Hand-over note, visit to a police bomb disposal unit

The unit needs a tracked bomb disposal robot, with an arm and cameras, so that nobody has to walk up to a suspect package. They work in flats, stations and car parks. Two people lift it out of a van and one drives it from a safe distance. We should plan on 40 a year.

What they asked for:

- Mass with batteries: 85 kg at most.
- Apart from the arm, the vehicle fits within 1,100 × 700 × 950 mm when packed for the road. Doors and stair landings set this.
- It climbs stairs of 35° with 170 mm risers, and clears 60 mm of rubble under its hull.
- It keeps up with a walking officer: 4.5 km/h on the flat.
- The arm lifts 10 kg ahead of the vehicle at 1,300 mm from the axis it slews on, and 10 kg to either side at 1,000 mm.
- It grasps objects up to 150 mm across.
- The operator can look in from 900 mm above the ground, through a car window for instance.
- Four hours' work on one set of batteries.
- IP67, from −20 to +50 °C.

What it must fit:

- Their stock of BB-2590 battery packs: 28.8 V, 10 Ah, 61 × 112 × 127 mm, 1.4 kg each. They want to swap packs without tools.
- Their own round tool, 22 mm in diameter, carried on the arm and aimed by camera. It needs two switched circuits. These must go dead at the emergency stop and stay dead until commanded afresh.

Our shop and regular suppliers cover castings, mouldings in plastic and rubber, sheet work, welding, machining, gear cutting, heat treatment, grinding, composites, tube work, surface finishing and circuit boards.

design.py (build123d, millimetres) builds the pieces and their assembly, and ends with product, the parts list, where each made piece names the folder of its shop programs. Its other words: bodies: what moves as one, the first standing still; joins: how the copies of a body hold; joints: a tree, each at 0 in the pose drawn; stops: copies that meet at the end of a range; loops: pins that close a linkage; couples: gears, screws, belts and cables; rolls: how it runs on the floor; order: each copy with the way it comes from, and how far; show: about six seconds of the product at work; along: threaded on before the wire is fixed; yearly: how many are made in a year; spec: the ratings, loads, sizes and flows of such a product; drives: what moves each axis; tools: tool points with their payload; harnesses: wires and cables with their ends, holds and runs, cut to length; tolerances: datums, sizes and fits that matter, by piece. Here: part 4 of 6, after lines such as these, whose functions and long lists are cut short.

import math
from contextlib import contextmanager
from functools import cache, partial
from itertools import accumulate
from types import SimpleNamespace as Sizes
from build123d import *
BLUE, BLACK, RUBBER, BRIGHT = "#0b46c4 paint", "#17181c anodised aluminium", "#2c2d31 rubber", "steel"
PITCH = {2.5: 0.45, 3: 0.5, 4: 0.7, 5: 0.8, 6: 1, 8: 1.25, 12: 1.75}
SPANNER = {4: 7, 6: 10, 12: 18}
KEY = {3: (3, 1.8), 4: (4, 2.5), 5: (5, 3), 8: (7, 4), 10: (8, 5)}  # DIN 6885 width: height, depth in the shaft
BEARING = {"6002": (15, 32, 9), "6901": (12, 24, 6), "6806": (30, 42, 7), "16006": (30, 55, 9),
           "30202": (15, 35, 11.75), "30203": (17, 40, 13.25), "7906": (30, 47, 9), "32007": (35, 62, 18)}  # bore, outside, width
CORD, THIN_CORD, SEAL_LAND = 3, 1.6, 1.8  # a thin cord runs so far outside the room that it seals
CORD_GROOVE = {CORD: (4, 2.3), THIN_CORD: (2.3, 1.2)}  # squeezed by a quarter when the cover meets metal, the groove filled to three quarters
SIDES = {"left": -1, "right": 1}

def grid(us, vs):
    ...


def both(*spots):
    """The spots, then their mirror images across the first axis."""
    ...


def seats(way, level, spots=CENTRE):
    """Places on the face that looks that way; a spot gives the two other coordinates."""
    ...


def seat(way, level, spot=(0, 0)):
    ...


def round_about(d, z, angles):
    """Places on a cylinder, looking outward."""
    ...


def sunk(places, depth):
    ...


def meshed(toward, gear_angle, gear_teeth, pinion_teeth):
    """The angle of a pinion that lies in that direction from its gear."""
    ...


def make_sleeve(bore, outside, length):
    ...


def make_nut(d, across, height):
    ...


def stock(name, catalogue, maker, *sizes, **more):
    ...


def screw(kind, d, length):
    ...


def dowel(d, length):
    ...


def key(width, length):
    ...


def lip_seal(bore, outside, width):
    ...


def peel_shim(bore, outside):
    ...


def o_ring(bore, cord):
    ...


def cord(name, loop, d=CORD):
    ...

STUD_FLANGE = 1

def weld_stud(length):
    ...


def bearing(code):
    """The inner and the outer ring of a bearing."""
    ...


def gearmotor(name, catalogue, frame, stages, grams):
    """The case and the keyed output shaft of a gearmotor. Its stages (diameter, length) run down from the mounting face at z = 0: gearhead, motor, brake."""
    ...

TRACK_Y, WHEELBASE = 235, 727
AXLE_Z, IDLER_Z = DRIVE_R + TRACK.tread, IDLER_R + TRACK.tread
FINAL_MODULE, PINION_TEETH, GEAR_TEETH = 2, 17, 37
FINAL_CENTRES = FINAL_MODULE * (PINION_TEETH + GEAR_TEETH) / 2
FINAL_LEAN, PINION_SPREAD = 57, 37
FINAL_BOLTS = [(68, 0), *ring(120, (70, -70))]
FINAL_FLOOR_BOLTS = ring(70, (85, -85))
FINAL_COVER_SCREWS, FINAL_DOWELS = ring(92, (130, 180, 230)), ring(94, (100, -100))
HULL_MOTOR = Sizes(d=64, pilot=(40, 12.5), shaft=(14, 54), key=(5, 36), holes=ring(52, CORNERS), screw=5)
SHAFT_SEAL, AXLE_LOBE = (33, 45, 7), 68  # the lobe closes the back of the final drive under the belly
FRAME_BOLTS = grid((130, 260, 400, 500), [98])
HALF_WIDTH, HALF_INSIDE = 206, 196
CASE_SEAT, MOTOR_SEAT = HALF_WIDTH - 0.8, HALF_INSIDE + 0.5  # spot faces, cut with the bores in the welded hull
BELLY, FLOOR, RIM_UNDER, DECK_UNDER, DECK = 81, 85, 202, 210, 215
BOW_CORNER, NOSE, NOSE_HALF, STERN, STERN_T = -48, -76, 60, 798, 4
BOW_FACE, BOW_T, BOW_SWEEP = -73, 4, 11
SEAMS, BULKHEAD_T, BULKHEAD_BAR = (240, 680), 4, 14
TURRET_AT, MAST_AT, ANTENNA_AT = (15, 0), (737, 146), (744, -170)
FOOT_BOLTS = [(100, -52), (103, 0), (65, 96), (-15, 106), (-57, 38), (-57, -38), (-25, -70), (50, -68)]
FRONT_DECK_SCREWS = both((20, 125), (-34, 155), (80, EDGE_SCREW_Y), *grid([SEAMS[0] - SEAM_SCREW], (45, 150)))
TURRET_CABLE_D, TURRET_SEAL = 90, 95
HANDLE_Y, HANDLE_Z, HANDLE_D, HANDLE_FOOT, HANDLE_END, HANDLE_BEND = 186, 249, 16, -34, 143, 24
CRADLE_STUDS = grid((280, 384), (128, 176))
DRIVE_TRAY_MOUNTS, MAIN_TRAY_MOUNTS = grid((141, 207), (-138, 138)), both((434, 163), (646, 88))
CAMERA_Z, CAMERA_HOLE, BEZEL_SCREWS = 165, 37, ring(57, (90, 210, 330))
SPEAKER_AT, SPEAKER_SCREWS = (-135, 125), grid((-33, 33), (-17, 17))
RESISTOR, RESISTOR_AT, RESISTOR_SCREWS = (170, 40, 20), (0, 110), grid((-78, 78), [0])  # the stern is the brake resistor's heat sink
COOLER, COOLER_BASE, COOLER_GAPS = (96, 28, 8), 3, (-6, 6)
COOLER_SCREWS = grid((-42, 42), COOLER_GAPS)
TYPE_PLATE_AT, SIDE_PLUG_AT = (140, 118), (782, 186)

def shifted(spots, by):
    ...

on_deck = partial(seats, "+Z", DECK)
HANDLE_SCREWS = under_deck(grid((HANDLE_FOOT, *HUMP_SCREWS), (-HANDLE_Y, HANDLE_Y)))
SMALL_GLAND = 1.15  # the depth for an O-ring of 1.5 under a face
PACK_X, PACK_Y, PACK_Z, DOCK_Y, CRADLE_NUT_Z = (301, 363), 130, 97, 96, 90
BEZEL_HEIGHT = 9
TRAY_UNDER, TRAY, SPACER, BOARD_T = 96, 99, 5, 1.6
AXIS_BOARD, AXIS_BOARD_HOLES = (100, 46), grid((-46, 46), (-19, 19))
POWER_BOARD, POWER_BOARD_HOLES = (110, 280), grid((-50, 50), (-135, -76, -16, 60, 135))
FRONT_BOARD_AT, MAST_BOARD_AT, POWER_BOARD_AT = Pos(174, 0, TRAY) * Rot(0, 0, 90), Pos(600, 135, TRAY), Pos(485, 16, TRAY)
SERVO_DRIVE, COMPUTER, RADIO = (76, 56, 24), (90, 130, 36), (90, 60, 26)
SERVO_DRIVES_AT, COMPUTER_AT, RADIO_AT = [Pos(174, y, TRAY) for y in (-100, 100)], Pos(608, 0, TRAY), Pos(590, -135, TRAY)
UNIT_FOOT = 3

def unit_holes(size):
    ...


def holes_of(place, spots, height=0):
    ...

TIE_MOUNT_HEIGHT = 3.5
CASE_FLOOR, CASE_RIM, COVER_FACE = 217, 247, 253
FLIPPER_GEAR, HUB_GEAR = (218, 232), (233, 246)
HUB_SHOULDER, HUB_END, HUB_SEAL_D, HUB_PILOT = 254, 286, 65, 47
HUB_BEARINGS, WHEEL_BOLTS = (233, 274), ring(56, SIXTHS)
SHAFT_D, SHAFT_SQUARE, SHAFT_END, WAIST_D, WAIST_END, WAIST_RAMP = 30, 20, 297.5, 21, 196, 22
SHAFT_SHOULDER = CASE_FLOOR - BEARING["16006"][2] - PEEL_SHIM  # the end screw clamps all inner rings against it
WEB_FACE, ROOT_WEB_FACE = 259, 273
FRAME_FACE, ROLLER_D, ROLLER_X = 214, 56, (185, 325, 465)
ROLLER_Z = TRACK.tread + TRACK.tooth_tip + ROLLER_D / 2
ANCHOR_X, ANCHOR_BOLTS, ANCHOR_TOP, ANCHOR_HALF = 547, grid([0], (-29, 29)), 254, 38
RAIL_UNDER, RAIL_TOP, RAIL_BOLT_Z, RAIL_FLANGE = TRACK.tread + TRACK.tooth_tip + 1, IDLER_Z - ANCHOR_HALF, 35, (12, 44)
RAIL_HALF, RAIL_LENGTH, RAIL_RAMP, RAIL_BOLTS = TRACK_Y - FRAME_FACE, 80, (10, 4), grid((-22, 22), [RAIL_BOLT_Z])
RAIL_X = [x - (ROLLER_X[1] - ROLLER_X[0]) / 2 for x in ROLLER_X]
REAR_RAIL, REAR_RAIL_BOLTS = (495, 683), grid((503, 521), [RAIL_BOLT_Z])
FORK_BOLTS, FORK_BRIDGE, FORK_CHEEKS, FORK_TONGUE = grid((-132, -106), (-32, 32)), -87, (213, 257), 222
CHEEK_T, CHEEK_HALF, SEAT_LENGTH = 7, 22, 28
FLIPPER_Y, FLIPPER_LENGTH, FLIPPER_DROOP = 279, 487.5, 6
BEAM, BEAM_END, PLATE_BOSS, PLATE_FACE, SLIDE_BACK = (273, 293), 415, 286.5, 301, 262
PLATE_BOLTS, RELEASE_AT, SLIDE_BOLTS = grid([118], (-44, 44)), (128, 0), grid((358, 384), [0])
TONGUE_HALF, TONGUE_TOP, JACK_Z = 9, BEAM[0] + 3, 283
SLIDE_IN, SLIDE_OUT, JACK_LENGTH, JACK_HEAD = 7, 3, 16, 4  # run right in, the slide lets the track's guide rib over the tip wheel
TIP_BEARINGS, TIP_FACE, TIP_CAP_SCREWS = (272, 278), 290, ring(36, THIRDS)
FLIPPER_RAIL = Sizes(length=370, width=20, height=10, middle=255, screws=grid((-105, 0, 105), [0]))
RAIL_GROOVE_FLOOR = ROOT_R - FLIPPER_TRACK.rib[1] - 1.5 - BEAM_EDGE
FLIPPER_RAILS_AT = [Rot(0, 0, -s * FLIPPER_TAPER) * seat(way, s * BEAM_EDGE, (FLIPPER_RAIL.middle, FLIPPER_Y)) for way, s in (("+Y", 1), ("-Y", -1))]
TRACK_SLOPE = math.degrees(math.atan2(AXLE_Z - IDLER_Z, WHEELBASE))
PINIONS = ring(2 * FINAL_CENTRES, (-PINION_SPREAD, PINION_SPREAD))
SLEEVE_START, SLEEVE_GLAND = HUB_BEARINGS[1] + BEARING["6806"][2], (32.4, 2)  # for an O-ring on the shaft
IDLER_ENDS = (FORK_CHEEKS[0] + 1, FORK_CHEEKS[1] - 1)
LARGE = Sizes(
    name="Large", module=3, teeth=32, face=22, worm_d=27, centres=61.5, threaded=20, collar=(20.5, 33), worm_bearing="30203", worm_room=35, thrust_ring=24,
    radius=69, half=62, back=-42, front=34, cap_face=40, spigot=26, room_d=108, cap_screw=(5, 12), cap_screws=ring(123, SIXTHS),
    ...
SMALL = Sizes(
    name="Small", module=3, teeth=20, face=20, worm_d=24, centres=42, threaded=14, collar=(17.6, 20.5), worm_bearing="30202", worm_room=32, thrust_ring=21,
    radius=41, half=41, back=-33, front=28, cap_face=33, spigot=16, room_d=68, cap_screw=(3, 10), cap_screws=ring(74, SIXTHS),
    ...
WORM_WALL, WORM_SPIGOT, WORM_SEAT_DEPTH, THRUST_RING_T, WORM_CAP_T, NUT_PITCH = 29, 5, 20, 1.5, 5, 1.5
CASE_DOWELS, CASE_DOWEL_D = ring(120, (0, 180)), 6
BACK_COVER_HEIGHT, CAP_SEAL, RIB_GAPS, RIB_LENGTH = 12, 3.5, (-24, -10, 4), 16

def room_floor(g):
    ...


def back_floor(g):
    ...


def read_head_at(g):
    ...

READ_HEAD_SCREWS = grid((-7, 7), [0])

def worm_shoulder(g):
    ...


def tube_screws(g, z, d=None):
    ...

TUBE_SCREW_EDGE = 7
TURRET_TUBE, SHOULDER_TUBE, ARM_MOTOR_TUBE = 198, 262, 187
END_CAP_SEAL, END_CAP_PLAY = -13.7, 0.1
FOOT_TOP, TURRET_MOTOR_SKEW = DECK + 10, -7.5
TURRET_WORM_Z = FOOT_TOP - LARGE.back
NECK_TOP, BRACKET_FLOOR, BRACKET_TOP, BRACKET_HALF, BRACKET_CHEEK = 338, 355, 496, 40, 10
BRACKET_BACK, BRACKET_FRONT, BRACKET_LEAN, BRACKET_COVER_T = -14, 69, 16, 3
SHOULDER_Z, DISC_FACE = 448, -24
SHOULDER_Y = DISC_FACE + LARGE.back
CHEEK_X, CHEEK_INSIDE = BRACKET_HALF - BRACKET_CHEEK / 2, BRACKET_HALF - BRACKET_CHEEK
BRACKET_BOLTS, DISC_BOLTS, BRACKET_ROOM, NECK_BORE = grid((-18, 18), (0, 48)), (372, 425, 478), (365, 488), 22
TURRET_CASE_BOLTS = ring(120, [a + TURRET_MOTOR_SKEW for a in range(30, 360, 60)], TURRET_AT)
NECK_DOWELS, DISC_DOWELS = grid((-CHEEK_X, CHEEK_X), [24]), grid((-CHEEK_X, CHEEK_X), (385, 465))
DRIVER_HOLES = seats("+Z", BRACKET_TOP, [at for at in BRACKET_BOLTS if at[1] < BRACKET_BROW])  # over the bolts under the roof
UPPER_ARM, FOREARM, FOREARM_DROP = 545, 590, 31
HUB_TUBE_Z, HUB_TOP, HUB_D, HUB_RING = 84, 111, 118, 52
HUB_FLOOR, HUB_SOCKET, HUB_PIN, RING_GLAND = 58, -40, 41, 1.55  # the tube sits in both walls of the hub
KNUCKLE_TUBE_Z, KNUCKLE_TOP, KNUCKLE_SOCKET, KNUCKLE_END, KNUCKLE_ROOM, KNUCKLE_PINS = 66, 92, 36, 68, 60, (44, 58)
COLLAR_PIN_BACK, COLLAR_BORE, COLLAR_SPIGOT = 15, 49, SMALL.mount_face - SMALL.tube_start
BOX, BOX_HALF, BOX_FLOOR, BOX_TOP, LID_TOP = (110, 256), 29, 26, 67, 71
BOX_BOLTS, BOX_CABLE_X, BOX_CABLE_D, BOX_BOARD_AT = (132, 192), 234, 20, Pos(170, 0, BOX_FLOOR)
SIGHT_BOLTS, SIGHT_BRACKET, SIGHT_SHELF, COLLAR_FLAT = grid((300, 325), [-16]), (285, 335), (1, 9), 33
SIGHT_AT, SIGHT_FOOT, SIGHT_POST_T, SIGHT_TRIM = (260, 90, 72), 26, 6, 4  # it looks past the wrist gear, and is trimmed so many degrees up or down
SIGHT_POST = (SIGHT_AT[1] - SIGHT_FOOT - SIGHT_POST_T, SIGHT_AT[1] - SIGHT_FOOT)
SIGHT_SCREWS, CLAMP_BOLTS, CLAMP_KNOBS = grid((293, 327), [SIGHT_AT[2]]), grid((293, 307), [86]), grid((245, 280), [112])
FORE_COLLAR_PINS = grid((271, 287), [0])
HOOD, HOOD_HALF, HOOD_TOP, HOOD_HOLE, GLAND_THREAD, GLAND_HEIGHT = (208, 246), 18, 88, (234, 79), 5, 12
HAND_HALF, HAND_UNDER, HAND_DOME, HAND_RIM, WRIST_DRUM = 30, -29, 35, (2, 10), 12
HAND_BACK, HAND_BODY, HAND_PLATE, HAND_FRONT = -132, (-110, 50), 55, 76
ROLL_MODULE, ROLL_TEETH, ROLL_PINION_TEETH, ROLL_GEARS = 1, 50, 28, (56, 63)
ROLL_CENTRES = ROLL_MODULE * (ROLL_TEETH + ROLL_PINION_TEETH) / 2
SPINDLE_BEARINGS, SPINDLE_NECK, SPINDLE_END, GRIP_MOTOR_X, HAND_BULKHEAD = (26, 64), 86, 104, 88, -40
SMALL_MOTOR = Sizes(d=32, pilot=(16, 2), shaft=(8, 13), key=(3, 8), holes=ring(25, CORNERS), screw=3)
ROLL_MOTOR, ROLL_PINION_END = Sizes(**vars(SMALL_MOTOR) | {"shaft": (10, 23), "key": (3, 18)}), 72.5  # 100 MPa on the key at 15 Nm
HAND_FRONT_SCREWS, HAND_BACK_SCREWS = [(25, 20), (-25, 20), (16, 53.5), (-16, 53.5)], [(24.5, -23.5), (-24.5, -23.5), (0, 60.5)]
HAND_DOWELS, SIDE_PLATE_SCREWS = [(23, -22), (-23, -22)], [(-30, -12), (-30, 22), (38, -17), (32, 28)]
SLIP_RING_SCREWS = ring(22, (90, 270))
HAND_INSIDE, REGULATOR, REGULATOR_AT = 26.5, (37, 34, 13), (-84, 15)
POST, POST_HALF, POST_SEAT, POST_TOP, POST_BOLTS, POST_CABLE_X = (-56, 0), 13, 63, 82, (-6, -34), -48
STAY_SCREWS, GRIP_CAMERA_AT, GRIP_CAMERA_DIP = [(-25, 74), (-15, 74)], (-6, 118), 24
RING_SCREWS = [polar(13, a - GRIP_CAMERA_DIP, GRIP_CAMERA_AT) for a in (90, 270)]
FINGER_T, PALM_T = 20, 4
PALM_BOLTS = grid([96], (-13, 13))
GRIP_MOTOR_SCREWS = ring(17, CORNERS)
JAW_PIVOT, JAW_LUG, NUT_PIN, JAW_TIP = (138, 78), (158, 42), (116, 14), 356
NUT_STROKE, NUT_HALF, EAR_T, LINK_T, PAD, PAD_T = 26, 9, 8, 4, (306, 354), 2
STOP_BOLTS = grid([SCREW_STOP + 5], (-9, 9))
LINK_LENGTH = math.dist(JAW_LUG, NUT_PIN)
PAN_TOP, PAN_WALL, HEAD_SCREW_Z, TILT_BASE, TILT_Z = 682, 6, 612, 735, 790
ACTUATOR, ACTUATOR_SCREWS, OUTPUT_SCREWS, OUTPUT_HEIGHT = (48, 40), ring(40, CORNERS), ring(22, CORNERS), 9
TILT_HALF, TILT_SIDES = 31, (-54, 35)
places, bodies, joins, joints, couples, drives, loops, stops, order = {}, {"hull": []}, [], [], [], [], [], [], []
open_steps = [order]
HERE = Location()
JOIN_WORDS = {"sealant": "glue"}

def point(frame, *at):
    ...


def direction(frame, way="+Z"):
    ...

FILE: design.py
class Link:
    """A body, and the frame in which pieces are placed on it."""

    def __init__(self, body, frame=HERE):
        self.body, self.frame = body, frame

    def at(self, place):
        return Link(self.body, self.frame * place)

    def enter(self, piece, at=HERE, **joined):
        places.setdefault(piece, []).append(self.frame * at)
        copy = f"{piece}-{len(places[piece])}"
        bodies.setdefault(self.body, []).append(copy)
        for kind, others in joined.items():
            joins.extend([copy, other, JOIN_WORDS.get(kind, kind)] for other in ([others] if isinstance(others, str) else others))
        return copy

    def put(self, piece, at=HERE, way="+Z", travel=80, **joined):
        copy = self.enter(piece, at, **joined)
        self.step([copy], way, travel)
        return copy

    def step(self, copies, way="+Z", travel=80):
        """way is where the copies come from, or a list of straight moves from their place outward."""
        if isinstance(way, list):
            open_steps[-1].append({"put": list(copies), "path": [direction(self.frame, move) for move in way]})
        else:
            open_steps[-1].append({"put": list(copies), "from": direction(self.frame, way), "travel": travel})

    def fasten(self, piece, spots, travel=70, **joined):
        """Puts a copy in at each seat, along the seat's axis."""
        ways = {}
        for at in spots:
            ways.setdefault(tuple(direction(at)), []).append(self.enter(piece, at, **joined))
        for way, copies in ways.items():
            self.step(copies, way, travel)
        return [c for copies in ways.values() for c in copies]

    def unit(self, fixed, moving, other, at=HERE, way="+Z", travel=80, turn=0):
        """A bought unit whose moving part belongs to another body."""
        copies = self.enter(fixed, at), Link(other, self.frame).enter(moving, at * Rot(0, 0, turn))
        self.step(copies, way, travel)
        return copies

    def bearing(self, code, shaft_body, z, way="+Z", travel=80):
        inner, outer = bearing(code)
        return self.unit(outer, inner, shaft_body, Pos(0, 0, z), way, travel)

    @contextmanager
    def bench(self, name, way="+Z", travel=150):
        """What is put inside is built aside, and then comes in as one."""
        open_steps.append([])
        yield
        steps = open_steps.pop()
        open_steps[-1].append({"group": name, "steps": steps})
        self.step([f"@{name}"], way, travel)

    def joint(self, name, moves, at=HERE, way="+Z", kind="hinge", **more):
        joints.append({"name": name, "type": kind, "on": self.body, "moves": moves, "at": point(self.frame * at), "axis": direction(self.frame * at, way), **more})


def seated(rings, housing=None, shaft=None):
    """The press fits of a bearing's outer and inner ring."""
    joins.extend([copy, other, "press"] for copy, other in zip(rings, (housing, shaft)) if other)


def drive(joint, motor, rated, peak, speed, brake=False):
    drives.append({"joint": joint, "by": list(motor), "rated": rated, "peak": peak, "speed": speed, "brake": brake})


def mount_board(link, piece, at, holes, length=10):
    link.fasten(stock("Board spacer", "nylon spacer 3.2x6x5", make_sleeve, 3.2, 6, SPACER, material="PA6", finish="white plastic"), holes_of(at, holes))
    board = link.put(piece, at * Pos(0, 0, SPACER))
    link.fasten(screw("Cap", 3, length), holes_of(at, holes, SPACER + BOARD_T))
    return board


def mount_unit(piece, at, size):
    hull.put(piece, at)
    hull.fasten(screw("Cap", 3, 6), holes_of(at, unit_holes(size), UNIT_FOOT))


def lay_cord(link, piece, face, spot=(0, 0), **joined):
    link.put(piece, Pos(*spot, face + CORD_GROOVE[CORD][1] / 2), "-Z", **joined)


def lay_seal(link, grooved, loop, face, way, d):
    """Tacks a cord into the groove of that copy."""
    plane = {"X": Plane.YZ, "Y": Plane.XZ, "Z": Plane.XY}[way[1]]
    middle = seat(way, face) * Pos(0, 0, -CORD_GROOVE[d][1] / 2)
    link.put(cord(grooved.rpartition("-")[0], loop, d), Pos(middle.position) * Location(plane), way, glue=grooved)


def put_cover(link, piece, seal, way="+Z", travel=80):
    with link.bench(f"{piece.lower()} {len(places.get(piece, [])) + 1}", way, travel):
        lay_seal(link, link.put(piece), *seal)


def tie(link, on, at, bundle_d, path="+Z"):
    mount = link.at(at)
    return {"tie": mount.put("Tie mount", way=path, travel=150, glue=on), "at": point(mount.frame, 0, 0, TIE_MOUNT_HEIGHT + bundle_d / 2), "along": direction(mount.frame, "+X")}


def gland(link, on, at):
    mouth = link.at(at)
    return {"by": mouth.put("Cable gland", sealant=on), "at": point(mouth.frame, 0, 0, (GLAND_HEIGHT - GLAND_THREAD) / 2), "along": direction(mouth.frame)}


FLIP = Rot(180, 0, 0)
hull = Link("hull")

# The hull is TIG welded. Then its rim is faced, and the seats of both sides are faced and bored in line
floor = hull.put("Hull floor")
hull.fasten(weld_stud(6), seats("+Z", FLOOR, DRIVE_TRAY_MOUNTS + MAIN_TRAY_MOUNTS), weld=floor)
hull.fasten(weld_stud(10), seats("+Z", FLOOR, both(*CRADLE_STUDS)), weld=floor)
walls = [hull.put("Left hull side", way="-Y", weld=floor), hull.put("Right hull side", way="+Y", weld=floor)]
ends = [hull.put(piece, travel=140, weld=[floor, *walls]) for piece in ("Bow plate", "Stern plate")]
for x in SEAMS:
    hull.put("Bulkhead", Pos(x, 0, 0), travel=140, weld=[floor, *walls])
beam = hull.put("Turret beam", weld=walls)
hull.put("Hull rim", weld=[*walls, *ends, beam])

CAMERA_SEATS = [seat("-X", BOW_FACE, (0, CAMERA_Z)) * Rot(0, 0, 180), seat("+X", STERN, (0, CAMERA_Z))]
for wall in map(hull.at, CAMERA_SEATS):
    wall.put("Driving camera")
    wall.put(o_ring(47, 1.5), Pos(0, 0, SMALL_GLAND / 2))
    with wall.bench(f"bezel {len(places['Driving camera'])}"):
        wall.put("Window", Pos(0, 0, 3.3), "-Z", glue=wall.put("Camera bezel"))  # bonded with silicone
    wall.fasten(screw("Cap", 3, 10), seats("+Z", BEZEL_HEIGHT - 3, BEZEL_SCREWS))
speaker = hull.at(seat("+X", STERN, SPEAKER_AT))
speaker.put("Loudspeaker", sealant=ends[1])
speaker.fasten(screw("Button", 3, 10), seats("+Z", 4, SPEAKER_SCREWS))
cooler = hull.at(seat("+X", STERN, RESISTOR_AT))
cooler.put("Stern cooler", sealant=ends[1])
cooler.fasten(screw("Button", 3, 6), seats("+Z", COOLER_BASE, COOLER_SCREWS))
hull.put("Type plate", seat("+X", STERN, TYPE_PLATE_AT), "+X", glue=ends[1])
hull.fasten(screw("Button", 8, 10), [seat("-Y", -HALF_WIDTH, SIDE_PLUG_AT), seat("+Y", HALF_WIDTH, SIDE_PLUG_AT)])  # they blank the threads for lashing eyes
resistor = hull.at(seat("-X", STERN - STERN_T, RESISTOR_AT))
resistor.put("Brake resistor", way=[(0, 0, 40), (0, -150, 0)])
resistor.fasten(screw("Cap", 4, 14), seats("-Z", -STERN_T, RESISTOR_SCREWS), sealant=ends[1])
LOCK_NUT = stock("Lock nut M4", "ISO10511 M4", make_nut, 4, SPANNER[4], 5)
resistor.fasten(LOCK_NUT, seats("+Z", UNIT_FOOT, RESISTOR_SCREWS), 40)


def axle_frame(side, x=0, z=AXLE_Z):
    """z points out of that side of the robot; y is up on the left and down on the right."""
    return Pos(x, 0, z) * Rot(-90 * side, 0, 0)


def pinion_seat(side, spread, gear_angle):
    """Where a hull motor's face lies, and the angle of its shaft."""
    toward = -side * (FINAL_LEAN + spread)
    return axle_frame(side) * Rot(0, 0, toward) * Pos(FINAL_CENTRES, 0, MOTOR_SEAT), meshed(toward, gear_angle, GEAR_TEETH, PINION_TEETH) - toward


TRACK_MOTOR = gearmotor("Track motor", "brushless motor 28 V 400 W, 3700 rpm, planetary gearbox 12:1, with encoder and spring brake", HULL_MOTOR, [(HULL_MOTOR.d, 66), (63, 99)], 2500)
# A motor on each side gives half of the flippers' torque: 46 Nm at its shaft, 105 MPa on its key, 350 MPa in the pinion's teeth
FLIPPER_MOTOR = gearmotor("Flipper motor", "DC motor 24 V 60 W, 3000 rpm, planetary gearbox 550:1, 50 Nm, with spring brake, slip clutch at 60 Nm and multi-turn SSI output encoder",
                          HULL_MOTOR, [(HULL_MOTOR.d, 60), (63, 90)], 1950)
hull_motors = {}
for name, side in SIDES.items():
    at, turn = pinion_seat(side, PINION_SPREAD, side * FLIPPER_DROOP)
    way_in = [(0, -56 * side, 0), (40, 0, 0), (0, 0, -26), (137, 0, 0), (0, -50 * side, 0), (0, 0, 150)]
    hull_motors[name, "flipper"] = hull.unit(*FLIPPER_MOTOR, f"{name} flipper pinion", at, way_in, turn=turn), at * Rot(0, 0, turn)
for name, side in SIDES.items():
    at, turn = pinion_seat(side, -PINION_SPREAD, 0)
    way_in = [(0, -56 * side, 0), (40, 0, 0), (0, 0, 5), (82, 0, 0), (0, -50 * side, 0), (0, 0, 150)]
    hull_motors[name, "track"] = hull.unit(*TRACK_MOTOR, f"{name} track pinion", at, way_in, turn=turn), at * Rot(0, 0, turn)

Link("flippers", axle_frame(-1) * Rot(0, 0, -FLIPPER_DROOP)).put("Flipper shaft", travel=560)
hull.joint("flippers", "flippers", axle_frame(-1))  # they turn all round, and lift the robot where they meet the floor
drive("flippers", hull_motors["left", "flipper"][0], 200, 260, 15, brake=True)  # both motors together
SHIM = stock("Shim 30x35x1", "shim ring 30x35x1", make_sleeve, SHAFT_D + 0.1, 35, 1, material="spring steel", finish=BRIGHT)


def final_drive(name, side):
    fixed, wheel = hull.at(axle_frame(side)), Link(f"{name} wheel", axle_frame(side))
    flipper, cased = Link("flippers", axle_frame(side) * Rot(0, 0, side * FLIPPER_DROOP)), fixed.at(Rot(0, 0, -side * FINAL_LEAN))
    for spread in (-PINION_SPREAD, PINION_SPREAD):
        hull.at(pinion_seat(side, spread, 0)[0]).fasten(screw("Countersunk", 5, 20), seats("+Z", CASE_SEAT - MOTOR_SEAT, HULL_MOTOR.holes))
    wall = walls[side > 0]
    joins.extend([hull_motors[name, job][0][0], wall, JOIN_WORDS["sealant"]] for job in ("flipper", "track"))
    fixed.put(lip_seal(*SHAFT_SEAL), Pos(0, 0, CASE_SEAT - SHAFT_SEAL[2]), travel=120, press=wall)
    flipper.put(peel_shim(SHAFT_D, 35), Pos(0, 0, SHAFT_SHOULDER), travel=120)  # to the hull's width, for 0.1 of end float
    case = cased.put("Final drive case", travel=120, sealant=wall)  # packed with grease
    cased.fasten("Pinion bush", seats("+Z", CASE_FLOOR, PINIONS), press=case)
    cased.fasten(dowel(4, 12), seats("+Z", CASE_RIM - 8, FINAL_DOWELS), press=case)
    cased.fasten(screw("Cap", 6, 14), seats("+Z", CASE_FLOOR - 6, FINAL_FLOOR_BOLTS))
    seated(fixed.bearing("16006", "flippers", CASE_FLOOR - BEARING["16006"][2], travel=120), case)
    flipper.put(SHIM, Pos(0, 0, CASE_FLOOR), travel=120)
    for a in (0, 180):
        flipper.at(Rot(0, 0, a)).put(key(8, 14), Pos(SHAFT_D / 2 - KEY[8][1], 0, FLIPPER_GEAR[0]), [(8, 0, 0), (0, 0, 100)])
    gear = flipper.put("Flipper gear", travel=120)
    flipper.put(SHIM, Pos(0, 0, FLIPPER_GEAR[1]))
    pinions = {}
    for job, at in (("flipper", Pos(0, 0, FLIPPER_GEAR[0] - MOTOR_SEAT)), ("track", Pos(0, 0, HUB_GEAR[1] - MOTOR_SEAT) * FLIP)):
        frame = hull_motors[name, job][1]
        body = f"{name} {job} pinion"
        pinions[job] = Link(body, frame).put("Final pinion", at)
        hull.joint(body, body, frame * Pos(0, 0, 5))
    with wheel.bench(f"{name} hub", travel=100):
        hub = wheel.put("Wheel hub")
        seated(wheel.bearing("6806", "flippers", HUB_BEARINGS[0], "-Z"), hub)
        flipper.put("Hub spacer", Pos(0, 0, HUB_BEARINGS[0] + BEARING["6806"][2]))
        seated(wheel.bearing("6806", "flippers", HUB_BEARINGS[1]), hub)
        wheel.put(lip_seal(35, 42, 4), Pos(0, 0, HUB_END - 4), press=hub)
    flipper.put(o_ring(SHAFT_D, 1.5), Pos(0, 0, SLEEVE_START + SLEEVE_GLAND[1] / 2))
    flipper.put("Seal sleeve", Pos(0, 0, SLEEVE_START))
    with cased.bench(f"{name} drive cover", travel=80):
        cover = cased.put("Final drive cover", sealant=case)
        cased.fasten("Pinion bush", seats("-Z", CASE_RIM, PINIONS), press=cover)
        cased.put(lip_seal(HUB_SEAL_D, 75, 5), Pos(0, 0, COVER_FACE - 5), press=cover)
    cased.fasten(screw("Countersunk", 6, 55), seats("+Z", COVER_FACE, FINAL_BOLTS))
    cased.fasten(screw("Countersunk", 4, 16), seats("+Z", COVER_FACE, FINAL_COVER_SCREWS))
    fixed.joint(f"{name} track", wheel.body, Pos(0, 0, WEB_FACE))
    couples.append({"follows": f"{name} track pinion", "drive": f"{name} track", "ratio": -GEAR_TEETH / PINION_TEETH, "between": [pinions["track"], hub]})
    couples.append({"follows": f"{name} flipper pinion", "drive": "flippers", "ratio": side * GEAR_TEETH / PINION_TEETH, "between": [pinions["flipper"], gear]})
    drive(f"{name} track", hull_motors[name, "track"][0], 24, 46, 850, brake=True)


def put_track(link, piece, at, way):
    """The rubber is vulcanised round its cord."""
    with link.bench(f"{piece.lower()} {len(places.get(piece, [])) + 1}", way, 120):
        belt = link.put(piece, at, way, overmould=link.put(f"{piece} cord", at))
    return belt


def main_track(name, side):
    out, inward = ("+Y", "-Y") if side > 0 else ("-Y", "+Y")
    rear = hull.at(axle_frame(side, WHEELBASE, IDLER_Z))
    with hull.bench(f"{name} track frame", out, 120):
        hull.put(f"{name.capitalize()} track frame", way=out)
        for k, x in enumerate(ROLLER_X, 1):
            frame, body = axle_frame(side, x, ROLLER_Z), f"{name} roller {k}"
            Link(body, frame).put("Road roller")
            hull.at(frame).put("Roller axle")
            hull.joint(body, body, frame * Pos(0, 0, TRACK_Y))
        hull.fasten(screw("Countersunk", 8, 20), seats(inward, side * HALF_WIDTH, grid(ROLLER_X, [ROLLER_Z])))
        anchor = hull.at(axle_frame(side, ANCHOR_X, IDLER_Z))
        with anchor.bench(f"{name} jack", travel=80):
            anchor.put("Tension anchor")
            tip = WHEELBASE + FORK_BRIDGE - SEAT_LENGTH + 6 - ANCHOR_X
            anchor.fasten(screw("Hexagon", 12, 90), seats("-X", tip - 90, [(0, TRACK_Y)]), 110)
            anchor.fasten(stock("Nut M12", "ISO4032 M12", make_nut, 12, SPANNER[12], 10.8), seats("+X", 12, [(0, TRACK_Y)]))
        anchor.fasten(screw("Cap", 6, 40), seats("+Z", ANCHOR_TOP - 7, ANCHOR_BOLTS))
    hull.fasten(screw("Cap", 8, 18), seats(out, side * FRAME_FACE, FRAME_BOLTS))
    idler = Link(f"{name} idler", rear.frame)
    with rear.bench(f"{name} fork", "+X", 200):
        fork = rear.put("Idler fork")
        rear.put("Jack seat", seat("-X", FORK_BRIDGE, (0, TRACK_Y)), "-X", press=fork)
        with idler.bench(f"{name} idler", "+X", 100):
            wheel, axle = idler.put("Idler wheel"), rear.put("Idler axle")
            seated(idler.bearing("6002", "hull", IDLER_ENDS[0], "-Z"), wheel, axle)
            seated(idler.bearing("6002", "hull", IDLER_ENDS[1] - BEARING["6002"][2]), wheel, axle)
        rear.fasten(screw("Countersunk", 8, 16), [seat("+Z", FORK_CHEEKS[1] + CHEEK_T), seat("-Z", FORK_CHEEKS[0] - CHEEK_T + 0.5)])
    rear.fasten(screw("Cap", 6, 14), seats("+Z", FORK_TONGUE, FORK_BOLTS))
    for rail in (hull.at(Pos(x, side * TRACK_Y) * Rot(0, 0, 90 - 90 * side)) for x in RAIL_X):
        rail.put("Slide rail", way="+Y")
        rail.fasten(screw("Cap", 6, 20), seats("+Y", RAIL_FLANGE[0] - RAIL_HALF, RAIL_BOLTS))
    hull.put("Rear slide rail", Pos(0, side * TRACK_Y), "-Z", 40)
    hull.fasten(screw("Button", 6, 50), seats(out, side * (TRACK_Y + RAIL_HALF), REAR_RAIL_BOLTS))
    rear.joint(idler.body, idler.body, Pos(0, 0, TRACK_Y))
    sprocket = Link(f"{name} wheel", axle_frame(side)).put("Drive wheel", travel=120)
    belt = put_track(hull, "Main track", Pos(0, side * TRACK_Y, 0) * axle_frame(-1) * Rot(0, 0, -TRACK_SLOPE), out)
    couples.append({"follows": idler.body, "drive": f"{name} track", "between": [wheel, sprocket], "belt": belt})


def flipper_arm(name, side):
    flipper, wheel = Link("flippers", axle_frame(side) * Rot(0, 0, side * FLIPPER_DROOP)), Link(f"{name} wheel", axle_frame(side))
    end = flipper.at(Pos(FLIPPER_LENGTH, 0, 0))
    tip = Link(f"{name} tip wheel", end.frame)
    root = wheel.put("Root wheel")
    wheel.fasten(screw("Cap", 5, 25), seats("+Z", ROOT_WEB_FACE, WHEEL_BOLTS))
    with flipper.bench(f"{name} flipper", travel=80):
        flipper.put("Tip slide")
        tip_wheel = tip.put("Tip wheel")
        rings = [tip.bearing("6901", "flippers", z) for z in TIP_BEARINGS]
        axle = end.put("Tip axle")
        for pair in rings:
            seated(pair, tip_wheel, axle)
        end.fasten(screw("Countersunk", 6, 20), seats("-Z", SLIDE_BACK))
        tip.put("Tip cap")
        tip.fasten(screw("Countersunk", 3, 10), seats("+Z", TIP_FACE + 3, TIP_CAP_SCREWS))
        with flipper.bench(f"{name} beam", travel=60):
            flipper.put("Flipper beam")
            for rail in map(flipper.at, FLIPPER_RAILS_AT):
                rail.put("Flipper rail")
                rail.fasten(screw("Countersunk", 3, 12), seats("+Z", RAIL_GROOVE_FLOOR, FLIPPER_RAIL.screws))
            flipper.fasten(screw("Hexagon", 6, JACK_LENGTH), seats("+X", BEAM_END + SLIDE_IN, [(0, JACK_Z)]))
        flipper.fasten(screw("Cap", 6, 20), seats("+Z", BEAM[1] - 10, SLIDE_BOLTS))
        flipper.put("Flipper plate")
        flipper.fasten(screw("Countersunk", 8, 25), seats("+Z", PLATE_FACE, PLATE_BOLTS))
        flipper.fasten("Flipper knob", seats("+Z", PLATE_FACE, [RELEASE_AT]))
    flipper.put("Shaft cap", Pos(0, 0, PLATE_FACE - 3))
    flipper.fasten(screw("Countersunk", 6, 16), seats("+Z", PLATE_FACE + 2))
    belt = put_track(Link("flippers"), "Flipper track", Pos(0, side * FLIPPER_Y, 0) * axle_frame(-1) * Rot(0, 0, -FLIPPER_DROOP), (0, side, 0))
    end.joint(tip.body, tip.body, Pos(0, 0, FLIPPER_Y))
    couples.append({"follows": tip.body, "drive": f"{name} track", "between": [tip_wheel, root], "belt": belt})


for name, side in SIDES.items():
    final_drive(name, side)
    main_track(name, side)
    flipper_arm(name, side)

CRADLES = [Pos(sum(PACK_X) / 2, 0, 0) * Rot(0, 0, a) for a in (180, 0)]
PACKS = [Pos(x - sum(PACK_X) / 2, PACK_Y, PACK_Z) for x in PACK_X]
for bay in map(hull.at, CRADLES):
    with bay.bench(f"cradle {len(places.get('Battery cradle', [])) + 1}", [(0, 0, 12), tuple(direction(bay.frame, (200, 0, 0))), (0, -20, 0), (0, 0, 150)]):
        bay.put("Battery cradle")
        bay.step([bay.enter("Battery dock", at * Pos(0, DOCK_Y - PACK_Y)) for at in PACKS], "-Z")
hull.fasten(LOCK_NUT, seats("+Z", CRADLE_NUT_Z, both(*CRADLE_STUDS)), 150)
hull.fasten("Tray mount", seats("+Z", FLOOR + STUD_FLANGE, DRIVE_TRAY_MOUNTS + MAIN_TRAY_MOUNTS), 150)
with hull.bench("drive tray"):
    hull.put("Drive tray")
    front_board = mount_board(hull, "Axis board", FRONT_BOARD_AT, AXIS_BOARD_HOLES)
    for at in SERVO_DRIVES_AT:
        mount_unit("Track controller", at, SERVO_DRIVE)
with hull.bench("main tray"):
    resistor_tie = tie(hull, hull.put("Main tray"), Pos(606, 79, TRAY), 9.2)
    power_board = mount_board(hull, "Power board", POWER_BOARD_AT, POWER_BOARD_HOLES)
    mast_board = mount_board(hull, "Axis board", MAST_BOARD_AT, AXIS_BOARD_HOLES)
    mount_unit("Computer", COMPUTER_AT, COMPUTER)
    mount_unit("Radio", RADIO_AT, RADIO)
hull.fasten(LOCK_NUT, seats("+Z", TRAY, DRIVE_TRAY_MOUNTS + MAIN_TRAY_MOUNTS), 150)

CHANNEL_X, CHANNEL_Y, RIM_TIE_X = 392, (-58, -42, -21, 0, 21, 42, 58), 72
channel_ties = [tie(hull, floor, Pos(CHANNEL_X, y, FLOOR), 5.8, [(0, 0, 20), (0, -y / 2, 140)]) for y in CHANNEL_Y]
turret_tie, motor_tie, read_head_tie = (tie(hull, "Hull rim-1", seat("-Z", RIM_UNDER, (RIM_TIE_X, y)), d, [(0, 0, 40), (80, 0, 0), (0, 0, -120)])
                                        for y, d in ((0, 5.8), (32, 3), (-26, 2)))
computer_ties = [tie(hull, "Computer-1", COMPUTER_AT * Pos(-2, y, COMPUTER[2]), 3) for y in (-28, -5, 18)]
sill_ties = {}
for number, y, bundle_d in ((1, -45, 5.8), (1, -15, 5.8), (1, 45, 5.8), *((2, y, 3) for y in (-60, -38, -20, 0, 25, 125)), (2, 58, 9.2), (2, 150, 3.6)):
    sill = Pos(SEAMS[number - 1], y, FLOOR + BULKHEAD_BAR)
    clip = hull.put("Edge clip", sill, [(0, 0, 30), (50, 0, 0), (0, 0, 150)], clamp=f"Bulkhead-{number}")
    sill_ties[number, y] = {"tie": clip, "at": point(sill, 0, 0, TIE_MOUNT_HEIGHT + bundle_d / 2), "along": [1, 0, 0]}
HULL_OPEN = clip

with hull.bench("front deck", travel=80):
    hull.put("Front deck")
    lay_cord(hull, o_ring(TURRET_SEAL, CORD), DECK_UNDER, TURRET_AT)
    for name, side in SIDES.items():
        with hull.bench(f"{name} handle", travel=60):
            hull.put("Handle", Pos(0, side * HANDLE_Y, 0), "-X", glue=hull.put("Handle block", Pos(0, side * HANDLE_Y, 0)))
    hull.fasten(screw("Countersunk", 5, 12), HANDLE_SCREWS)
hull.fasten(screw("Cap", 5, 12), on_deck(FRONT_DECK_SCREWS))


def motor_frame(g):
    """z runs from the case's end face toward the motor."""
    return Location(Plane((-g.half, -g.centres, 0), x_dir=(0, 0, -1), z_dir=(-1, 0, 0)))


motor_bare, gear_ties = {}, {}  # each motor's leads are laid before its tube goes over it


def worm_gear(g, joint, fixed, moves, angle, motor, tube, travel, **ratings):
    """Builds one greased worm gear on the body `fixed`; its output stands at `angle`."""
    piece = lambda name: f"{g.name} {name}"
    output, mount = Link(moves, fixed.frame * Rot(0, 0, angle)), fixed.at(motor_frame(g))
    bore = fixed.at(seat("+X", 0, (-g.centres, 0)))
    worm_angle = -g.teeth * (angle + 90)
    turning = Link(f"{joint} worm", bore.frame * Rot(0, 0, worm_angle))
    (_, outside, width), worm_seat = BEARING[g.bearing], BEARING[g.worm_bearing][1]
    case = fixed.put(piece("worm case"))
    if g is LARGE:
        fixed.fasten(dowel(CASE_DOWEL_D, 16), sunk(seats("-Z", g.back, CASE_DOWELS), 8), press=case)
    back_rings = fixed.bearing(g.bearing, moves, g.bearings[0])
    with fixed.bench(f"{joint} shaft", travel=100):
        cap = fixed.put(piece("bearing cap"))
        fixed.put(o_ring(g.room_d - 4, 2), Pos(0, 0, g.front - CAP_SEAL), "-Z")
        fixed.put(lip_seal(*g.seal), Pos(0, 0, g.cap_face - g.seal[2]), press=cap)
        fixed.put(peel_shim(g.shoulder_d, outside), Pos(0, 0, g.bearings[1] + width), "-Z")  # for 0.03 of preload
        front_rings = fixed.bearing(g.bearing, moves, g.bearings[1], "-Z")
        shaft = output.put(piece("output shaft"), travel=100)
        for side in g.key_sides:
            output.at(Rot(0, 0, 90 - 90 * side)).put(key(*g.key), Pos(BEARING[g.bearing][0] / 2 - KEY[g.key[0]][1], 0, room_floor(g)), "+X")
        wheel = output.put(piece("worm wheel"), way="-Z")
    seated(back_rings, case, shaft)
    seated(front_rings, cap, shaft)
    fixed.fasten(screw("Countersunk", *g.cap_screw), seats("+Z", g.cap_face, g.cap_screws))
    nut = output.put(piece("shaft nut"), seat("-Z", g.bearings[0]), "-Z", glue=shaft)  # with thread locker
    magnet = stock(piece("magnet ring"), f"encoder magnet ring {g.nut[0]}x{g.magnet_d}x3", make_sleeve, g.nut[0] + 0.05, g.magnet_d, 3, material="PA6-GF30", finish="black plastic")
    output.put(magnet, seat("-Z", back_floor(g) - 1), "-Z", glue=nut)
    fixed.put("Read head", read_head_at(g), "-Z")
    fixed.fasten(screw("Cap", 2.5, 10), holes_of(read_head_at(g), READ_HEAD_SCREWS, 6))

    screw_shaft = turning.enter(piece("worm"))
    bore.step([screw_shaft], travel=2 * g.half)  # screwed in along its wheel
    open_steps[-1][-1].update(lead=math.pi * g.module, at=point(turning.frame))
    journal = BEARING[g.worm_bearing][0]
    size = f"{journal}x{g.thrust_ring}x{THRUST_RING_T}"
    turning.fasten(stock(f"Support ring {size}", f"support ring DIN 988 {size}", make_sleeve, journal + 0.1, g.thrust_ring, THRUST_RING_T, material="spring steel", finish=BRIGHT),
                   [seat("+Z", worm_shoulder(g)), seat("-Z", -worm_shoulder(g))])
    seated(bore.bearing(g.worm_bearing, turning.body, worm_shoulder(g) + THRUST_RING_T), case, screw_shaft)
    seated(bore.bearing(g.worm_bearing, turning.body, WORM_SPIGOT - g.half, "-Z"), case, screw_shaft)
    bore.put(peel_shim(worm_seat - 5, worm_seat), Pos(0, 0, g.half - WORM_SPIGOT))  # takes up the worm's end float
    bore.put(piece("worm cap"), Pos(0, 0, g.half), sealant=case)
    bore.fasten(screw("Button", 5, 12), seats("+Z", g.half + WORM_CAP_T, g.end_screws))
    with mount.bench(f"{joint} motor", travel=60):
        flange = mount.put(piece("motor mount"), sealant=case)
        unit = bore.unit(*motor, turning.body, Pos(0, 0, -g.half - g.motor_face), "-Z", turn=worm_angle)
        mount.fasten(screw("Cap", g.motor.screw, 25 if g is LARGE else 14), seats("-Z", 0, g.motor.holes))
    if g is SMALL:
        gear_ties[joint] = tie(fixed, case, seat("-Z", back_floor(g), (-8, -g.centres)), 6)
    motor_bare[joint] = mount.fasten(screw("Cap", 5, g.mount_face + 8), seats("+Z", g.mount_face, g.end_screws), 220)[0]
    mount.put(tube[0], Pos(0, 0, g.tube_start), travel=240, sealant=flange)
    mount.fasten(screw("Button", 4, 8), tube_screws(g, g.tube_start + TUBE_SCREW_EDGE), 20)
    if g is LARGE:
        end = mount.at(Pos(0, 0, g.tube_start + tube[1]))
        with end.bench(f"{joint} end cap", travel=60):
            end.put("Tube end cap")
            end.put(o_ring(g.tube[1] - 4, 2), Pos(0, 0, END_CAP_SEAL), "-Z")
        mount.fasten(screw("Button", 4, 8), tube_screws(g, g.tube_start + tube[1] - TUBE_SCREW_EDGE))
    fixed.joint(joint, moves, range=travel)
    bore.joint(turning.body, turning.body)
    couples.append({"follows": turning.body, "drive": joint, "ratio": -g.teeth, "between": [screw_shaft, wheel]})
    drive(joint, unit, **ratings)


TURRET_ANGLE, SHOULDER_ANGLE, ELBOW_ANGLE, WRIST_ANGLE, ROLL_ANGLE, PAN_ANGLE = 3.5, 59.5, 84.5, 3.5, 8, 10

turret_gear = hull.at(Pos(*TURRET_AT, TURRET_WORM_Z) * Rot(0, 0, 180 + TURRET_MOTOR_SKEW))
turret = Link("turret", Pos(*TURRET_AT) * Rot(0, 0, 180 + TURRET_ANGLE))
shoulder_gear = turret.at(Pos(0, SHOULDER_Y, SHOULDER_Z) * Rot(90, 0, 0))
hub = Link("upper arm", shoulder_gear.frame * Rot(0, 0, SHOULDER_ANGLE))
upper_arm = hub.at(Pos(0, 0, HUB_TUBE_Z) * Rot(-90, 0, 0))
elbow_gear = upper_arm.at(Pos(UPPER_ARM, 0, -SMALL.centres) * Rot(-90, 0, 0))
knuckle = Link("forearm", elbow_gear.frame * Rot(0, 0, ELBOW_ANGLE))
forearm = knuckle.at(Pos(0, 0, KNUCKLE_TUBE_Z) * Rot(90, 0, 0))
wrist_gear = forearm.at(Pos(FOREARM, 0, SMALL.centres - FOREARM_DROP) * Rot(90, 0, 0))
wrist = Link("hand", wrist_gear.frame * Rot(0, 0, WRIST_ANGLE))
hand = wrist.at(Pos(0, 0, SMALL.flange[1] + WRIST_DRUM + HAND_HALF) * Rot(-90, 0, 0))
palm = Link("palm", hand.frame * Rot(90 + ROLL_ANGLE, 0, 0))


def dowelled(link, g, shaft):
    link.fasten(dowel(5, 12), seats("+Z", g.flange[1] - 7, g.dowels), press=shaft)
    return shaft


# With 0.72 for the planetary heads and 0.50 and 0.53 for the worms, the motors give 85 Nm at the turret, 276 at the shoulder,
# 183 at the elbow and 62 at the wrist without end; the boards limit their current to the peaks.
# At 6.3 and 7.1 degrees of lead the worms may creep back, so each motor has a brake.
ARM_MOTOR = "DC motor 40 mm, 28 V 160 W, 0.19 Nm at 8000 rpm, planetary gearbox 42 mm 126:1, 20 Nm, with spring brake"
ARM_STAGES = [(LARGE.motor.d, 70), (40, 71), (32, 36)]
STAGES = {"turret": [(LARGE.motor.d, 55), (40, 71), (32, 20)], "shoulder": ARM_STAGES, "elbow": ARM_STAGES, "wrist": [(36, 44), (35, 71), (32, 20)]}
MOTOR_LENGTH = {joint: sum(length for _, length in stages) for joint, stages in STAGES.items()}
with turret_gear.bench("turret gear", travel=80):
    worm_gear(LARGE, "turret", turret_gear, "turret", TURRET_ANGLE - TURRET_MOTOR_SKEW,
              gearmotor("Turret motor", "DC motor 40 mm, 24 V 85 W, 0.19 Nm at 4200 rpm, planetary gearbox 42 mm 39:1, with spring brake", LARGE.motor, STAGES["turret"], 890),
              ("Turret motor tube", TURRET_TUBE), [-170 - TURRET_ANGLE, 170 - TURRET_ANGLE], rated=80, peak=120, speed=20, brake=True)
    hull.put("Turret foot", way="-Z", sealant="Large worm case-1")
    lay_cord(hull, o_ring(TURRET_SEAL, CORD), DECK, TURRET_AT)
    hull.fasten(screw("Countersunk", 6, 20), seats("-Z", DECK, TURRET_CASE_BOLTS))
hull.fasten(screw("Button", 8, 25), seats("+Z", FOOT_TOP, FOOT_BOLTS), 120)

neck = turret.put("Turret neck", sealant=dowelled(turret.at(Pos(0, 0, TURRET_WORM_Z)), LARGE, "Large output shaft-1"))
turret.fasten(screw("Cap", 6, 30), seats("+Z", NECK_TOP, LARGE.bolts))
turret.fasten(dowel(5, 12), sunk(seats("+Z", BRACKET_FLOOR, NECK_DOWELS), 6), press=neck)
bracket = turret.put("Shoulder bracket", sealant=neck)
turret.fasten(screw("Cap", 6, 20), seats("+Z", BRACKET_ROOM[0], BRACKET_BOLTS), 170)
turret.fasten(screw("Set", 12, 12), DRIVER_HOLES, sealant=bracket)
cheek_ties = [tie(turret, bracket, Location(Plane((side * CHEEK_INSIDE, *at), x_dir=(0, 0, 1), z_dir=(-side, 0, 0))), d, [(0, 0, 10), (0, 150 * side, 0)])
              for side, at, d in ((-1, (12, 402), 5.8), (1, (14, 411), 7))]
turret.fasten(dowel(5, 12), sunk(seats("-Y", BRACKET_BACK, DISC_DOWELS), 6), press=bracket)
shoulder_disc = turret.put("Shoulder disc", way="-Y", sealant=[bracket, neck, "Large worm case-2"])
turret.fasten(screw("Countersunk", 5, 20), seats("-Y", DISC_FACE, grid((-CHEEK_X, CHEEK_X), DISC_BOLTS)), sealant=shoulder_disc)
with shoulder_gear.bench("shoulder gear", travel=100):
    worm_gear(LARGE, "shoulder", shoulder_gear, "upper arm", SHOULDER_ANGLE,
              gearmotor("Shoulder motor", f"{ARM_MOTOR} and 10 mm shaft", LARGE.motor, STAGES["shoulder"], 1020),
              ("Shoulder motor tube", SHOULDER_TUBE), [-15 - SHOULDER_ANGLE, 175 - SHOULDER_ANGLE], rated=275, peak=340, speed=12, brake=True)
turret.fasten(screw("Cap", 6, 20), seats("+Y", BRACKET_BACK, shifted(LARGE.back_screws, (0, SHOULDER_Z))), 110)

hub.put("Shoulder hub", sealant=dowelled(hub, LARGE, "Large output shaft-2"))
hub.fasten(screw("Cap", 6, 16), seats("+Z", HUB_FLOOR, LARGE.bolts), 90)
with upper_arm.bench("upper arm", "+X", 140):
    worm_gear(SMALL, "elbow", elbow_gear, "forearm", ELBOW_ANGLE,
              gearmotor("Elbow motor", f"{ARM_MOTOR} and 9 mm shaft", SMALL.motor, STAGES["elbow"], 1020),
              ("Arm motor tube", ARM_MOTOR_TUBE), [-100 - ELBOW_ANGLE, 170 - ELBOW_ANGLE], rated=150, peak=190, speed=18, brake=True)
    collar_end = elbow_gear.at(motor_frame(SMALL) * Pos(0, 0, SMALL.tube_start + ARM_MOTOR_TUBE))
    collar = collar_end.put("Upper arm collar", sealant="Arm motor tube-1")
    collar_end.fasten(screw("Button", 4, 8), tube_screws(SMALL, -TUBE_SCREW_EDGE))
    tube = upper_arm.put("Upper arm tube", way="-X", glue=collar)  # bonded with retaining compound, and pinned
    collar_end.fasten(screw("Cap", 4, 10), round_about(54, COLLAR_PIN_BACK, (0, 90, 180, 270)))
    upper_arm.put("Socket ring", seat("+X", HUB_RING), "-X", 130, glue=tube)
    upper_arm.put(o_ring(41, 2), seat("+X", HUB_RING + RING_GLAND / 2), "-X", 130)
hub.fasten(screw("Countersunk", 6, 60), seats("+Z", HUB_TOP, [(HUB_PIN, 0)]))

elbow_knuckle = knuckle.put("Elbow knuckle", sealant=dowelled(knuckle, SMALL, "Small output shaft-1"))
knuckle.fasten(screw("Cap", 6, 16), seats("+Z", SMALL.flange[1] + 8, SMALL.bolts))
with forearm.bench("forearm", "+X", 80):
    worm_gear(SMALL, "wrist", wrist_gear, "hand", WRIST_ANGLE,
              gearmotor("Wrist motor", "DC motor 35 mm, 28 V 75 W, 0.10 Nm at 7200 rpm, planetary gearbox 36 mm 81:1, with spring brake", SMALL.motor, STAGES["wrist"], 620),
              ("Arm motor tube", ARM_MOTOR_TUBE), [-90 - WRIST_ANGLE, 170 - WRIST_ANGLE], rated=54, peak=80, speed=25, brake=True)
    collar = forearm.put("Forearm collar", way="-X", sealant="Arm motor tube-2")
    wrist_gear.at(motor_frame(SMALL)).fasten(screw("Button", 4, 8), tube_screws(SMALL, SMALL.tube_start + ARM_MOTOR_TUBE - TUBE_SCREW_EDGE))
    forearm.put("Forearm tube", way="-X", glue=[collar, elbow_knuckle])
    forearm.fasten(screw("Button", 4, 10), seats("+Z", 27, FORE_COLLAR_PINS))
knuckle.fasten(screw("Countersunk", 4, 10), seats("+Z", KNUCKLE_TOP, grid(KNUCKLE_PINS, [0])))
forearm_box = forearm.put("Forearm box", sealant="Forearm tube-1")
forearm.fasten(screw("Countersunk", 4, 10), seats("+Z", BOX_FLOOR, grid(BOX_BOLTS, [0])))
forearm.put(stock("Sleeve grommet", "rubber sleeve grommet for a hole of 20", make_sleeve, 16, BOX_CABLE_D + 0.7, 11, material="rubber EPDM", finish=RUBBER),
            Pos(BOX_CABLE_X, 0, BOX_FLOOR - 11), press=forearm_box)
forearm_board = mount_board(forearm, "Axis board", BOX_BOARD_AT, AXIS_BOARD_HOLES)
forearm.put("Sight bracket", way="+Y")
forearm.fasten(screw("Cap", 5, 16), seats("+Y", COLLAR_FLAT + 8, SIGHT_BOLTS))
forearm.put("Tool clamp", way="-Z")
forearm.fasten(screw("Cap", 5, 16), seats("+Z", SIGHT_SHELF[1], CLAMP_BOLTS))
forearm.fasten("Clamp knob", seats("+Z", SIGHT_SHELF[0] + 3, CLAMP_KNOBS))
forearm.put("Aiming camera", Pos(*SIGHT_AT), "+Y")
forearm.fasten(screw("Cap", 4, 14), seats("-Y", SIGHT_POST[0], SIGHT_SCREWS))

wrist_drum = wrist.put("Wrist drum", sealant=dowelled(wrist, SMALL, "Small output shaft-2"))
hand_body = hand.put("Hand body", way="-Y", sealant=wrist_drum)
hand.fasten(screw("Cap", 6, 25), seats("-Y", HAND_HALF - 5, SMALL.bolts), 100)
hand.put("Hand side plate", way="-Y", sealant=hand_body)
hand.fasten(screw("Button", 3, 6), seats("-Y", -HAND_HALF - 2, SIDE_PLATE_SCREWS))

hand.fasten(dowel(4, 16), seats("+X", HAND_BODY[1] - 6, HAND_DOWELS), press=hand_body)
roll_axis = hand.at(seat("+X", 0))
spindle = Link("palm", roll_axis.frame * Rot(0, 0, ROLL_ANGLE))
ROLL_PINION_ANGLE = meshed(90, ROLL_ANGLE, ROLL_TEETH, ROLL_PINION_TEETH)
with hand.bench("roll drive", "+X"):
    motor_plate = hand.put("Hand motor plate", way="+X", sealant=hand_body)
    roll_motor = roll_axis.unit(*gearmotor("Roll motor", "servo motor 24 V 30 W, 4200 rpm, planetary gearbox 236:1, with spring brake, absolute multi-turn encoder and CAN controller",
                                           ROLL_MOTOR, [(ROLL_MOTOR.d, 35), (31, 53)], 390),
                                "roll pinion", Pos(0, ROLL_CENTRES, HAND_BODY[1]), "-Z", turn=ROLL_PINION_ANGLE)
    hand.fasten(screw("Countersunk", 3, 10), seats("+X", HAND_PLATE, shifted(SMALL_MOTOR.holes, (0, ROLL_CENTRES))))
    roll_pinion = Link("roll pinion", roll_axis.frame).put("Roll pinion", Pos(0, ROLL_CENTRES) * Rot(0, 0, ROLL_PINION_ANGLE), glue=roll_motor[1])  # keyed and bonded
with hand.bench("spindle", "+X", 120):
    front_cover = hand.put("Hand front cover", way="+X", sealant=motor_plate)
    roll_axis.put(lip_seal(35, 42, 4), Pos(0, 0, HAND_FRONT - 4), press=front_cover)
    front_rings = roll_axis.bearing("6806", "palm", SPINDLE_BEARINGS[1], "-Z")
    roll_spindle = spindle.put("Roll spindle")
    seated(front_rings, front_cover, roll_spindle)
    spindle.put(key(4, 16), Pos(15 - KEY[4][1], 0, 46), [(4, 0, 0), (0, 0, -60)])
    roll_gear = spindle.put("Roll gear", way="-Z")
    seated(roll_axis.bearing("6806", "palm", SPINDLE_BEARINGS[0], "-Z"), shaft=roll_spindle)
    spindle.put("Small shaft nut", seat("-Z", SPINDLE_BEARINGS[0]), "-Z", glue=roll_spindle)  # with thread locker
    grip_motor = spindle.unit("Grip motor", "Grip screw", "grip screw", Pos(0, 0, GRIP_MOTOR_X), "-Z", 170)
    joins.append([grip_motor[0], roll_spindle, JOIN_WORDS["sealant"]])
    spindle.fasten(screw("Countersunk", 3, 20), seats("+Z", SPINDLE_END, GRIP_MOTOR_SCREWS))
hand_screws = hand.fasten(screw("Cap", 4, 35), seats("+X", HAND_FRONT, HAND_FRONT_SCREWS))
HAND_SLIP_RING = seat("-X", HAND_BULKHEAD)
hand.unit("Slip ring", "Slip ring rotor", "palm", HAND_SLIP_RING, "-X", 100)
hand.fasten(screw("Cap", 3, 8), holes_of(HAND_SLIP_RING, SLIP_RING_SCREWS, 2), 100)
roll_axis.joint("wrist roll", "palm", Pos(0, 0, HAND_BODY[1]))
roll_axis.joint("roll pinion", "roll pinion", Pos(0, ROLL_CENTRES, HAND_BODY[1]))
couples.append({"follows": "roll pinion", "drive": "wrist roll", "ratio": -ROLL_TEETH / ROLL_PINION_TEETH, "between": [roll_pinion, roll_gear]})
drive("wrist roll", roll_motor, 15, 22, 60, brake=True)

# The nut pulls both jaws shut through its links
grip_nut = Link("grip nut", palm.frame).put("Grip nut", way="+X")
screw_stop = palm.put("Screw stop", way="+X")
for name, turned_over in (("upper", HERE), ("lower", FLIP)):
    half = palm.at(turned_over)
    jaw = Link(f"{name} jaw", half.frame)
    link = Link(f"{name} link", half.frame * Pos(*NUT_PIN) * Rot(0, 0, math.degrees(math.atan2(JAW_LUG[1] - NUT_PIN[1], JAW_LUG[0] - NUT_PIN[0]))))
    with jaw.bench(jaw.body, "+Y", 100):
        jaw.put("Jaw pad", way="-Y", glue=jaw.put("Jaw"))
        half.put("Jaw pivot", Pos(*JAW_PIVOT))
    straps = [link.put("Jaw link", Pos(0, 0, EAR_T / 2 + 0.1)), link.put("Jaw link", Pos(0, 0, -EAR_T / 2 - 0.1 - LINK_T), "-Z")]
    link.fasten(dowel(6, 16), seats("+Z", -8, grid((0, LINK_LENGTH), [0])), press=straps)
    half.joint(jaw.body, jaw.body, Pos(*JAW_PIVOT))
    Link("grip nut", half.frame).joint(link.body, link.body, Pos(*NUT_PIN))
    loops.append({"between": [link.body, jaw.body], "at": point(half.frame, *JAW_LUG), "axis": direction(half.frame)})
for cheek in (palm, palm.at(FLIP)):
    cheek.put("Palm plate", Pos(0, 0, FINGER_T / 2))
    cheek.fasten(screw("Button", 5, 12), seats("+Z", FINGER_T / 2 + PALM_T, PALM_BOLTS + both(JAW_PIVOT)))
    cheek.fasten(screw("Button", 3, 10), seats("+Z", FINGER_T / 2 + PALM_T, STOP_BOLTS))
palm.joint("grip", "grip nut", Pos(NUT_PIN[0], 0), "+X", "slide", range=[0, NUT_STROKE])
palm.joint("grip screw", "grip screw", Pos(GRIP_MOTOR_X, 0), "+X")
couples.append({"follows": "grip screw", "drive": "grip", "ratio": -360 / PITCH[8], "between": [grip_motor[1], grip_nut]})
stops += [{"joint": "grip", "at": 0, "between": ["Jaw pad-1", "Jaw pad-2"]}, {"joint": "grip", "at": NUT_STROKE, "between": [grip_nut, screw_stop]}]
drive("grip", grip_motor, 1900, 2300, 4)  # 245 to 295 N on each pad; the jaws open 210

GRIP_CAMERA_SEAT = Pos(GRIP_CAMERA_AT[0], 0, GRIP_CAMERA_AT[1]) * Rot(0, GRIP_CAMERA_DIP, 0)
camera_post = hand.put("Camera post", sealant=hand_body)
hand.fasten(screw("Cap", 4, 20), seats("+Z", POST_TOP - 5, grid(POST_BOLTS, [0])))
post_gland = gland(hand, camera_post, Pos(POST_CABLE_X, 0, POST_TOP))
hand.put("Camera stay", Pos(0, POST_HALF, 0))
camera_ring = hand.put("Camera ring", GRIP_CAMERA_SEAT, "-Y")
hand.put("Camera stay", Pos(0, -POST_HALF - 2, 0))
hand.fasten(screw("Button", 4, 10), seats("+Y", POST_HALF + 2, STAY_SCREWS + RING_SCREWS) + seats("-Y", -POST_HALF - 2, STAY_SCREWS + RING_SCREWS))
hand.at(GRIP_CAMERA_SEAT).put("Gripper camera", way="+X", travel=30, glue=camera_ring)
regulator = hand.at(seat("+Y", -HAND_INSIDE, REGULATOR_AT))
regulator.put("Hand regulator", way=[(0, 0, 5), (-80, 0, 0)], glue=hand_body)  # on thermal adhesive
hand_tie = tie(hand, hand_body, seat("+Z", -25.5, (-92, 0)), 4.6, [(0, 0, 5), (-60, 0, 0), (0, 0, 150)])

# The mast is built on the rear deck
mast = hull.at(Pos(*MAST_AT))
lift, lift_screw = Link("mast", mast.frame), Link("lift screw", mast.frame)
head = Link("head", mast.frame * Rot(0, 0, 180 + PAN_ANGLE))
tilt_axis = head.at(Pos(0, 0, TILT_Z))
camera = Link("camera", tilt_axis.frame)
PAN_SEAT, TILT_SEAT = Pos(0, 0, PAN_TOP - PAN_WALL), seat("+Y", TILT_SIDES[1] - PAN_WALL)
PAN_SLIP_RING = PAN_SEAT * seat("-Z", -ACTUATOR[1])
